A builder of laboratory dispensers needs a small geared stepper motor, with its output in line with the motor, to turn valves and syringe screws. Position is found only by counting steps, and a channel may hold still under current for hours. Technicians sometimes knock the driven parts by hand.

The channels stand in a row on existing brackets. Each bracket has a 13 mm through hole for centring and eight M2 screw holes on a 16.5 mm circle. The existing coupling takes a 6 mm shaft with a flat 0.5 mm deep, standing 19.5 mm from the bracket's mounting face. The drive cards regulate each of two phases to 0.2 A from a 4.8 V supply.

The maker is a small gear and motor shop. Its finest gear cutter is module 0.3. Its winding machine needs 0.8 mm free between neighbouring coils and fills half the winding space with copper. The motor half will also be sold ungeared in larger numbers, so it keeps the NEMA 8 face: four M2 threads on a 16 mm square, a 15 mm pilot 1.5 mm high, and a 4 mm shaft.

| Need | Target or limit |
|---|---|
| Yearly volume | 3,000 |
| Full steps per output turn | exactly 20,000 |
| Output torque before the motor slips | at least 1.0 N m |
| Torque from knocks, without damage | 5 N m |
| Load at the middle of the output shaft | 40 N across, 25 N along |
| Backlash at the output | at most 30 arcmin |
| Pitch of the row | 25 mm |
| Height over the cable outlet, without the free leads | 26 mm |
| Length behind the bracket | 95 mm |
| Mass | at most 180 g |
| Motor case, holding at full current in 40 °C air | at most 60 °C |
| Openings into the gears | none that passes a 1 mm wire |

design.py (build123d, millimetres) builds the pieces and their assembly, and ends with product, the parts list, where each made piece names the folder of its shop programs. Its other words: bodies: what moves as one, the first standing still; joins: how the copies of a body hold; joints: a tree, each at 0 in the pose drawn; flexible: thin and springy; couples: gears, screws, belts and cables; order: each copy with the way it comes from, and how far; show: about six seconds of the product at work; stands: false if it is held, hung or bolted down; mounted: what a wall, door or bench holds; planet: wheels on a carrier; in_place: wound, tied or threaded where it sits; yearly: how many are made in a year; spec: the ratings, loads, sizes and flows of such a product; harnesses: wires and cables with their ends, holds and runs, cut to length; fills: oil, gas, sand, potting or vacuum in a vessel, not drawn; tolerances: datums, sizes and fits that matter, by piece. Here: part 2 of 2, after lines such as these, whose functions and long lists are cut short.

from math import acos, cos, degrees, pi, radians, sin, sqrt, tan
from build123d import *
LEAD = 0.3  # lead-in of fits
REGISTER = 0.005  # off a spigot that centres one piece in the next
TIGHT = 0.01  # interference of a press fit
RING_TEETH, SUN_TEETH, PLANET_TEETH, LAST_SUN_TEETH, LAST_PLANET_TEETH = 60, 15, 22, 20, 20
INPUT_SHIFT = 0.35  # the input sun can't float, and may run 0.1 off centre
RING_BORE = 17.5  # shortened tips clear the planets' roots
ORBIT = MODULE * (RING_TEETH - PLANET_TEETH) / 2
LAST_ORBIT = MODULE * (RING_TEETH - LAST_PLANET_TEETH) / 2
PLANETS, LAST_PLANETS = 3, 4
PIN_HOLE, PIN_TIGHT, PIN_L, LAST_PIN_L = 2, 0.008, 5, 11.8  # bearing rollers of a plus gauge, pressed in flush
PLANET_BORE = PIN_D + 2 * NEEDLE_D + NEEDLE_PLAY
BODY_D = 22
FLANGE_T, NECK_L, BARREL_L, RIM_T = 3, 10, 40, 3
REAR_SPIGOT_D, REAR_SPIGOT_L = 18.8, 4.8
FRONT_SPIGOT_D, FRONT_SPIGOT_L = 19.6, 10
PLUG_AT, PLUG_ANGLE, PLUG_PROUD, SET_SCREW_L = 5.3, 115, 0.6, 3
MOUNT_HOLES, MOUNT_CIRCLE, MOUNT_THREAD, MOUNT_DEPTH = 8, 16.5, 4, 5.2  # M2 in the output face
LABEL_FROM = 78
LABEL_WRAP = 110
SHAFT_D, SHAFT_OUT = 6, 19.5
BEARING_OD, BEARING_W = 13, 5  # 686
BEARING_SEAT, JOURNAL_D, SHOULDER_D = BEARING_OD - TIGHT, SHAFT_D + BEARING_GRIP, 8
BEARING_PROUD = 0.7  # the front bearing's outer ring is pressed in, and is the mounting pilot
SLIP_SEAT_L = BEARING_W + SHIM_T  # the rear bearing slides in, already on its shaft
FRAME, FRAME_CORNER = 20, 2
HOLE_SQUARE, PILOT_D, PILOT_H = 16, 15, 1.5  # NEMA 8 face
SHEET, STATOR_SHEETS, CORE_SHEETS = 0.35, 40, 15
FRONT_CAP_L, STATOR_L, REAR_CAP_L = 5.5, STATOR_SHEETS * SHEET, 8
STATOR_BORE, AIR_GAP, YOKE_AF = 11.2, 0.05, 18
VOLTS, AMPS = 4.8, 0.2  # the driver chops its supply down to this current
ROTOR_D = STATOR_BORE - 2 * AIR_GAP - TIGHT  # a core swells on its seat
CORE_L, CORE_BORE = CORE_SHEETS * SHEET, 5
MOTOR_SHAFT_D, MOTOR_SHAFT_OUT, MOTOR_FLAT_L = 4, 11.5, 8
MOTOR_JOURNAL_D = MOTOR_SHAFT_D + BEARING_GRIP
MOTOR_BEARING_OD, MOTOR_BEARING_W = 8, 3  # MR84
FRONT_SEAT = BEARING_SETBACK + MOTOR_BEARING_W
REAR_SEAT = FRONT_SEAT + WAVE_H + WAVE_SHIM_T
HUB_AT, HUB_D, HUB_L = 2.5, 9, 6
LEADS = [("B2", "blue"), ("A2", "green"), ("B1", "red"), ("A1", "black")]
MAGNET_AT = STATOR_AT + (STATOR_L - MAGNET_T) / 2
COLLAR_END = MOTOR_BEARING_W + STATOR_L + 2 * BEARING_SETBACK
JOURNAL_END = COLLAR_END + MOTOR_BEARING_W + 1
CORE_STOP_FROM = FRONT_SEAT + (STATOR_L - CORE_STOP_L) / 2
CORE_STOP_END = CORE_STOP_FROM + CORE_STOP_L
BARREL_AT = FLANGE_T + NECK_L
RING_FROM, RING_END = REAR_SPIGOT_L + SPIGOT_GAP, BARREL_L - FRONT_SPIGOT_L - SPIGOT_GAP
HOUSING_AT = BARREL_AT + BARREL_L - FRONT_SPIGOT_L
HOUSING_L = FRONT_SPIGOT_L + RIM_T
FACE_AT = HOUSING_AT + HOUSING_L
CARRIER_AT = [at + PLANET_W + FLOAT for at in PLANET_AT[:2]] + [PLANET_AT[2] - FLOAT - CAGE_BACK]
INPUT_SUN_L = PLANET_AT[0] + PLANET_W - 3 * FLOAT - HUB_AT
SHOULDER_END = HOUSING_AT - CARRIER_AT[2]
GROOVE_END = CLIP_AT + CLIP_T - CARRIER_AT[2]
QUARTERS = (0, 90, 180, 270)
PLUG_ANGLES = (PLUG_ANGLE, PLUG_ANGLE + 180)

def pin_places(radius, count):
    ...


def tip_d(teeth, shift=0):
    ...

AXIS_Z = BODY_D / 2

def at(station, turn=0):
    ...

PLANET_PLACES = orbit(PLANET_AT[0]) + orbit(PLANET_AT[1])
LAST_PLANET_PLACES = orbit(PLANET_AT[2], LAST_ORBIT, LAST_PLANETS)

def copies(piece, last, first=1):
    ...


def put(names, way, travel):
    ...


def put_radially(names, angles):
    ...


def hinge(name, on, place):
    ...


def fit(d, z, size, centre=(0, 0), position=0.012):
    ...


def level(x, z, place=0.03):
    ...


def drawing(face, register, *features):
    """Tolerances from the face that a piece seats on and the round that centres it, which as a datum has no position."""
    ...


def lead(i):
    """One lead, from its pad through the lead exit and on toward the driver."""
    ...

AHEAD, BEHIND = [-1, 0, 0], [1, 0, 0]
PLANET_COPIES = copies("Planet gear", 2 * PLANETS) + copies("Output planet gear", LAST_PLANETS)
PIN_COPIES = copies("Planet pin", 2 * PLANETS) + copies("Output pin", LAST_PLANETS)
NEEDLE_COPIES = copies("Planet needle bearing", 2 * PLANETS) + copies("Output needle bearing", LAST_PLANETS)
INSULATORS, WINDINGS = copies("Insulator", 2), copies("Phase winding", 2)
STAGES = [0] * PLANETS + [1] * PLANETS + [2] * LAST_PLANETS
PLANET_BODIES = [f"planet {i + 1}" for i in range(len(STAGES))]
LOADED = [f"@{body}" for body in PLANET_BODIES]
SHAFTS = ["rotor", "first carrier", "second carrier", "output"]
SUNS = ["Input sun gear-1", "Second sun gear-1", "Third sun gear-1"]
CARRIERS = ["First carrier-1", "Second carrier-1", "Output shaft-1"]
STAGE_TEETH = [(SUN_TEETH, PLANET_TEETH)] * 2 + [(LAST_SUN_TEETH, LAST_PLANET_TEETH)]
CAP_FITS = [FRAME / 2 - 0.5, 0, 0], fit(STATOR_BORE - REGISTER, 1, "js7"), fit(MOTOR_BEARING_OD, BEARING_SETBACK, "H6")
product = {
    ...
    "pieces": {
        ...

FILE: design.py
        "Access screw": {"bought": "ISO4026 M2x3, thread lock", "finish": "blackened steel"},  # only a plug
        "Label": {"bought": "self-adhesive label 21 x 15, blank", "material": "polyester film", "finish": "white plastic"},
    },
    "bodies": {
        "frame": ["Front housing-1"],  # it also takes the thrust washers, which are free to turn
        "rotor": ["Motor shaft-1", "Magnet-1", SUNS[0], "Set screw-1", *copies("Rotor core", 2), *copies("Motor bearing inner", 2)],
        "first carrier": [CARRIERS[0], SUNS[1], *PIN_COPIES[:3]],
        "second carrier": [CARRIERS[1], SUNS[2], *PIN_COPIES[3:6]],
        "output": [CARRIERS[2], "Circlip-1", *PIN_COPIES[6:], *copies("Output bearing inner", 2)],
        **{body: names for body, *names in zip(PLANET_BODIES, PLANET_COPIES, NEEDLE_COPIES)},  # needles go with their planet
    },
    "joins": [
        *[[name, CARRIERS[stage], "press"] for name, stage in zip(PIN_COPIES, STAGES)],
        *[[sun, carrier, "press"] for sun, carrier in zip(SUNS[1:], CARRIERS)],
        *[[name, "Motor shaft-1", "press"] for name in copies("Rotor core", 2)],
        ["Output bearing outer-2", "Front housing-1", "press"],
        *[[name, "Output shaft-1", "press"] for name in copies("Output bearing inner", 2)],
        *[[name, "Motor shaft-1", "press"] for name in copies("Motor bearing inner", 2)],
        *[["Magnet-1", name, "glue"] for name in copies("Rotor core", 2)],
        *[[name, other, "glue"] for name in INSULATORS for other in ("Stator-1", *WINDINGS)],  # varnish
        *[[name, "Junction board-1", "solder"] for name in WINDINGS],
        ["Junction board-1", "Insulator-2", "glue"],
        ["Label-1", "Ring gear barrel-1", "glue"],
    ],
    "joints": [
        # The two middle carriers have no bearing: they float, centred by their gears
        *[hinge(name, "frame", at(s)) for name, s in zip(SHAFTS, (MAGNET_AT, *CARRIER_AT[:2], HOUSING_AT))],
        *[hinge(body, SHAFTS[stage + 1], place) for body, stage, place in zip(PLANET_BODIES, STAGES, PLANET_PLACES + LAST_PLANET_PLACES)],
    ],
    "couples": [
        *[{"follows": SHAFTS[i + 1], "drive": SHAFTS[i], "ratio": sun / (sun + RING_TEETH), "planet": True,
           "between": [PLANET_COPIES[PLANETS * i], SUNS[i]]} for i, (sun, _) in enumerate(STAGE_TEETH)],
        *[{"follows": body, "drive": SHAFTS[stage + 1], "ratio": -RING_TEETH / STAGE_TEETH[stage][1], "planet": True,
           "between": [name, "Ring gear barrel-1"]} for body, stage, name in zip(PLANET_BODIES, STAGES, PLANET_COPIES)],
    ],
    "fills": [{"in": "Ring gear barrel-1", "of": "lithium grease NLGI 2 on synthetic oil", "litres": 0.0005}],  # for life
    "harnesses": [lead(i) for i in range(len(LEADS))],
    "order": [
        {"group": "stator", "steps": [
            {"put": ["Stator-1"]}, *[{"put": [name], "in_place": "wound"} for name in WINDINGS],
            put("Insulator-1", AHEAD, 10), put("Insulator-2", BEHIND, 10),  # they take the place of the winder's guide fingers
            put("Junction board-1", BEHIND, 10), put("Lead exit-1", [0, 0, 1], 10)]},
        {"group": "rotor", "steps": [  # toothed nests on the press set the cores half a tooth apart
            {"put": ["Motor shaft-1"]}, put("Rotor core-1", AHEAD, 30), put("Magnet-1", BEHIND, 20), put("Rotor core-2", BEHIND, 20),
            put(["Motor bearing inner-1", "Motor bearing outer-1"], AHEAD, 20),
            put(["Motor bearing inner-2", "Motor bearing outer-2"], BEHIND, 10)]},
        {"group": "motor", "steps": [
            {"put": ["Rear cap-1"]}, put("Preload shim-1", AHEAD, 15), put("Wave washer-1", AHEAD, 15),
            put("@stator", AHEAD, 15), put("@rotor", AHEAD, 30),
            put("Front cap-1", AHEAD, 25), put(copies("Tie screw", 4), BEHIND, 30),
            put(SUNS[0], AHEAD, 15), *put_radially(["Set screw-1"], [PLUG_ANGLE]),
            put("Adapter-1", AHEAD, 30), put(copies("Adapter screw", 4), AHEAD, 30),
            *put_radially(copies("Access screw", 2), PLUG_ANGLES)]},
        *[{"group": SHAFTS[i + 1], "steps": [
            {"put": [CARRIERS[i]]}, put(SUNS[i + 1], AHEAD, 10), put(PIN_COPIES[3 * i:3 * i + 3], BEHIND, 10)]} for i in (0, 1)],
        # Grease holds the needles in each planet until it is on its pin; the teeth are greased stage by stage
        *[{"group": body, "steps": [{"put": [name]}, put(needles, BEHIND, 10)]}
          for body, name, needles in zip(PLANET_BODIES, PLANET_COPIES, NEEDLE_COPIES)],
        {"group": "output", "steps": [
            {"put": [CARRIERS[2]]}, *put_radially(LOADED[6:], QUARTERS), put(PIN_COPIES[6:], BEHIND, 15),
            put(["Output bearing inner-1", "Output bearing outer-1"], AHEAD, 40)]},
        {"put": ["Front housing-1"]}, put(["Output bearing inner-2", "Output bearing outer-2"], AHEAD, 10), put("Shim-1", BEHIND, 10),
        put("@output", BEHIND, 40), put("Circlip-1", AHEAD, 25),  # a hollow anvil backs the front bearing's inner ring
        put("Ring gear barrel-1", BEHIND, 30), *put_radially(copies("Barrel screw", 4), QUARTERS),
        put("Thrust washer-3", BEHIND, 25), put("@second carrier", BEHIND, 30),
        *[put(name, BEHIND, 25) for name in LOADED[3:6]], put("Thrust washer-2", BEHIND, 20), put("@first carrier", BEHIND, 25),
        *[put(name, BEHIND, 15) for name in LOADED[:3]], put("Thrust washer-1", BEHIND, 15), put("@motor", BEHIND, 20),
        *put_radially(copies("Barrel screw", 8, 5), QUARTERS), *put_radially(["Label-1"], [LABEL_FROM + LABEL_WRAP / 2]),
    ],
    "tolerances": {  # these set the air gap, the bearings' preload, the gears' centres and the pins' grip
        "Front cap": drawing(*CAP_FITS, level(3.6, FRONT_SEAT), fit(PILOT_D - REGISTER, FRONT_CAP_L + 1, "js7", position=0.02)),
        "Rear cap": drawing(*CAP_FITS, level(3.6, REAR_SEAT)),
        "Stator": drawing([FRAME / 2 - 0.5, 0, 0], fit(STATOR_BORE, 1, "H6"), level(FRAME / 2 - 0.5, STATOR_L, SHEET / 2)),
        "Rotor core": drawing([CORE_BORE / 2 + 1, 0, 0], fit(CORE_BORE, 1, [-0.002, 0.002]), fit(ROTOR_D, 1, "js5")),
        "Motor shaft": drawing([2.2, 0, COLLAR_END], fit(MOTOR_JOURNAL_D, COLLAR_END + 1, "js5"), fit(MOTOR_JOURNAL_D, 1, "js5"),
                               *[fit(CORE_BORE + TIGHT, z, [-0.004, 0]) for z in (CORE_STOP_FROM - 1, CORE_STOP_END + 1)],
                               fit(MOTOR_SHAFT_D - REGISTER, JOURNAL_END + 2, "js5"), level(2.2, MOTOR_BEARING_W),
                               level(2.7, CORE_STOP_FROM), level(2.7, CORE_STOP_END)),
        "Input sun gear": drawing([HUB_D / 2 - 1, 0, 0], fit(MOTOR_SHAFT_D, 1, "H6"),
                                  fit(tip_d(SUN_TEETH, INPUT_SHIFT), INPUT_SUN_L - 1, "h9", position=0.02)),
        "Adapter": drawing([BODY_D / 2 - 1, 0, BARREL_AT], fit(REAR_SPIGOT_D - REGISTER, BARREL_AT + 0.5, "js6"),
                           fit(PILOT_D, 1, "H7", position=0.02)),
        "Ring gear barrel": drawing([BODY_D / 2 - 0.5, 0, BARREL_L], fit(FRONT_SPIGOT_D, BARREL_L - 1, "H6"), fit(REAR_SPIGOT_D, 1, "H6"),
                                    fit(RING_BORE, RING_END - 1, "H8"), level(BODY_D / 2 - 0.5, 0, 0.05)),
        "Front housing": drawing([BODY_D / 2 - 0.5, 0, FRONT_SPIGOT_L], fit(FRONT_SPIGOT_D - REGISTER, 1, "js6"),
                                 fit(BEARING_OD, 1, "H6", position=0.02), level(6, SLIP_SEAT_L),
                                 fit(BEARING_SEAT, HOUSING_L - 1, [-0.009, 0.002], position=0.02),
                                 level(6, HOUSING_L + BEARING_PROUD - BEARING_W, 0.05)),
        "Output shaft": drawing([3.6, 0, SHOULDER_END], fit(JOURNAL_D, SHOULDER_END + 2, "js5"), level(2.9, GROOVE_END, 0.05),
                                fit(SHAFT_D - REGISTER, GROOVE_END + 1, "js6"),
                                *[fit(PIN_HOLE, z, "H5", p) for p in pin_places(LAST_ORBIT, LAST_PLANETS) for z in (1, LAST_PIN_L - 1)]),
        **{name: {"datums": [[-ORBIT, 0, 0]], "features": [fit(PIN_HOLE, 1, "H5", p, 0.02) for p in pin_places(ORBIT, PLANETS)]}
           for name in ("First carrier", "Second carrier")},
        **{name: drawing([PLANET_BORE / 2 + LEAD, 0, 0], fit(PLANET_BORE, 1, "JS5"), fit(tip_d(teeth), 1, "h9", position=0.025))
           for name, teeth in (("Planet gear", PLANET_TEETH), ("Output planet gear", LAST_PLANET_TEETH))},
    },
    "show": [{"move": {"rotor": 36000}, "seconds": 6, "steady": True}],
    "stands": False,
    "mounted": ["Front housing-1"],
    "spec": {
        "size": [103, BODY_D, None], "ip": 40, "celsius": [-10, 50],
        "volts": VOLTS, "watts": 1.9,  # the driver's supply; at rest the coils take 1 V and 0.4 W of it
        "work": [{"drive": "rotor", "by": "motor", "out": "output", "travel": 3.6, "newtons": 1260, "rated": 14}],  # N mm
        "loads": [{"joint": "output", "newton_metres": 6},
                  {"on": "Output shaft-1", "newtons": 50, "way": [0, 0, -1], "at": [-FACE_AT - SHAFT_OUT / 2, 0, AXIS_Z]}],
        "mates": [["Front housing-1", f"PCD {MOUNT_CIRCLE}"], ["Front housing-1", "M2"], ["Output shaft-1", "D shaft 6"]],
    },
}
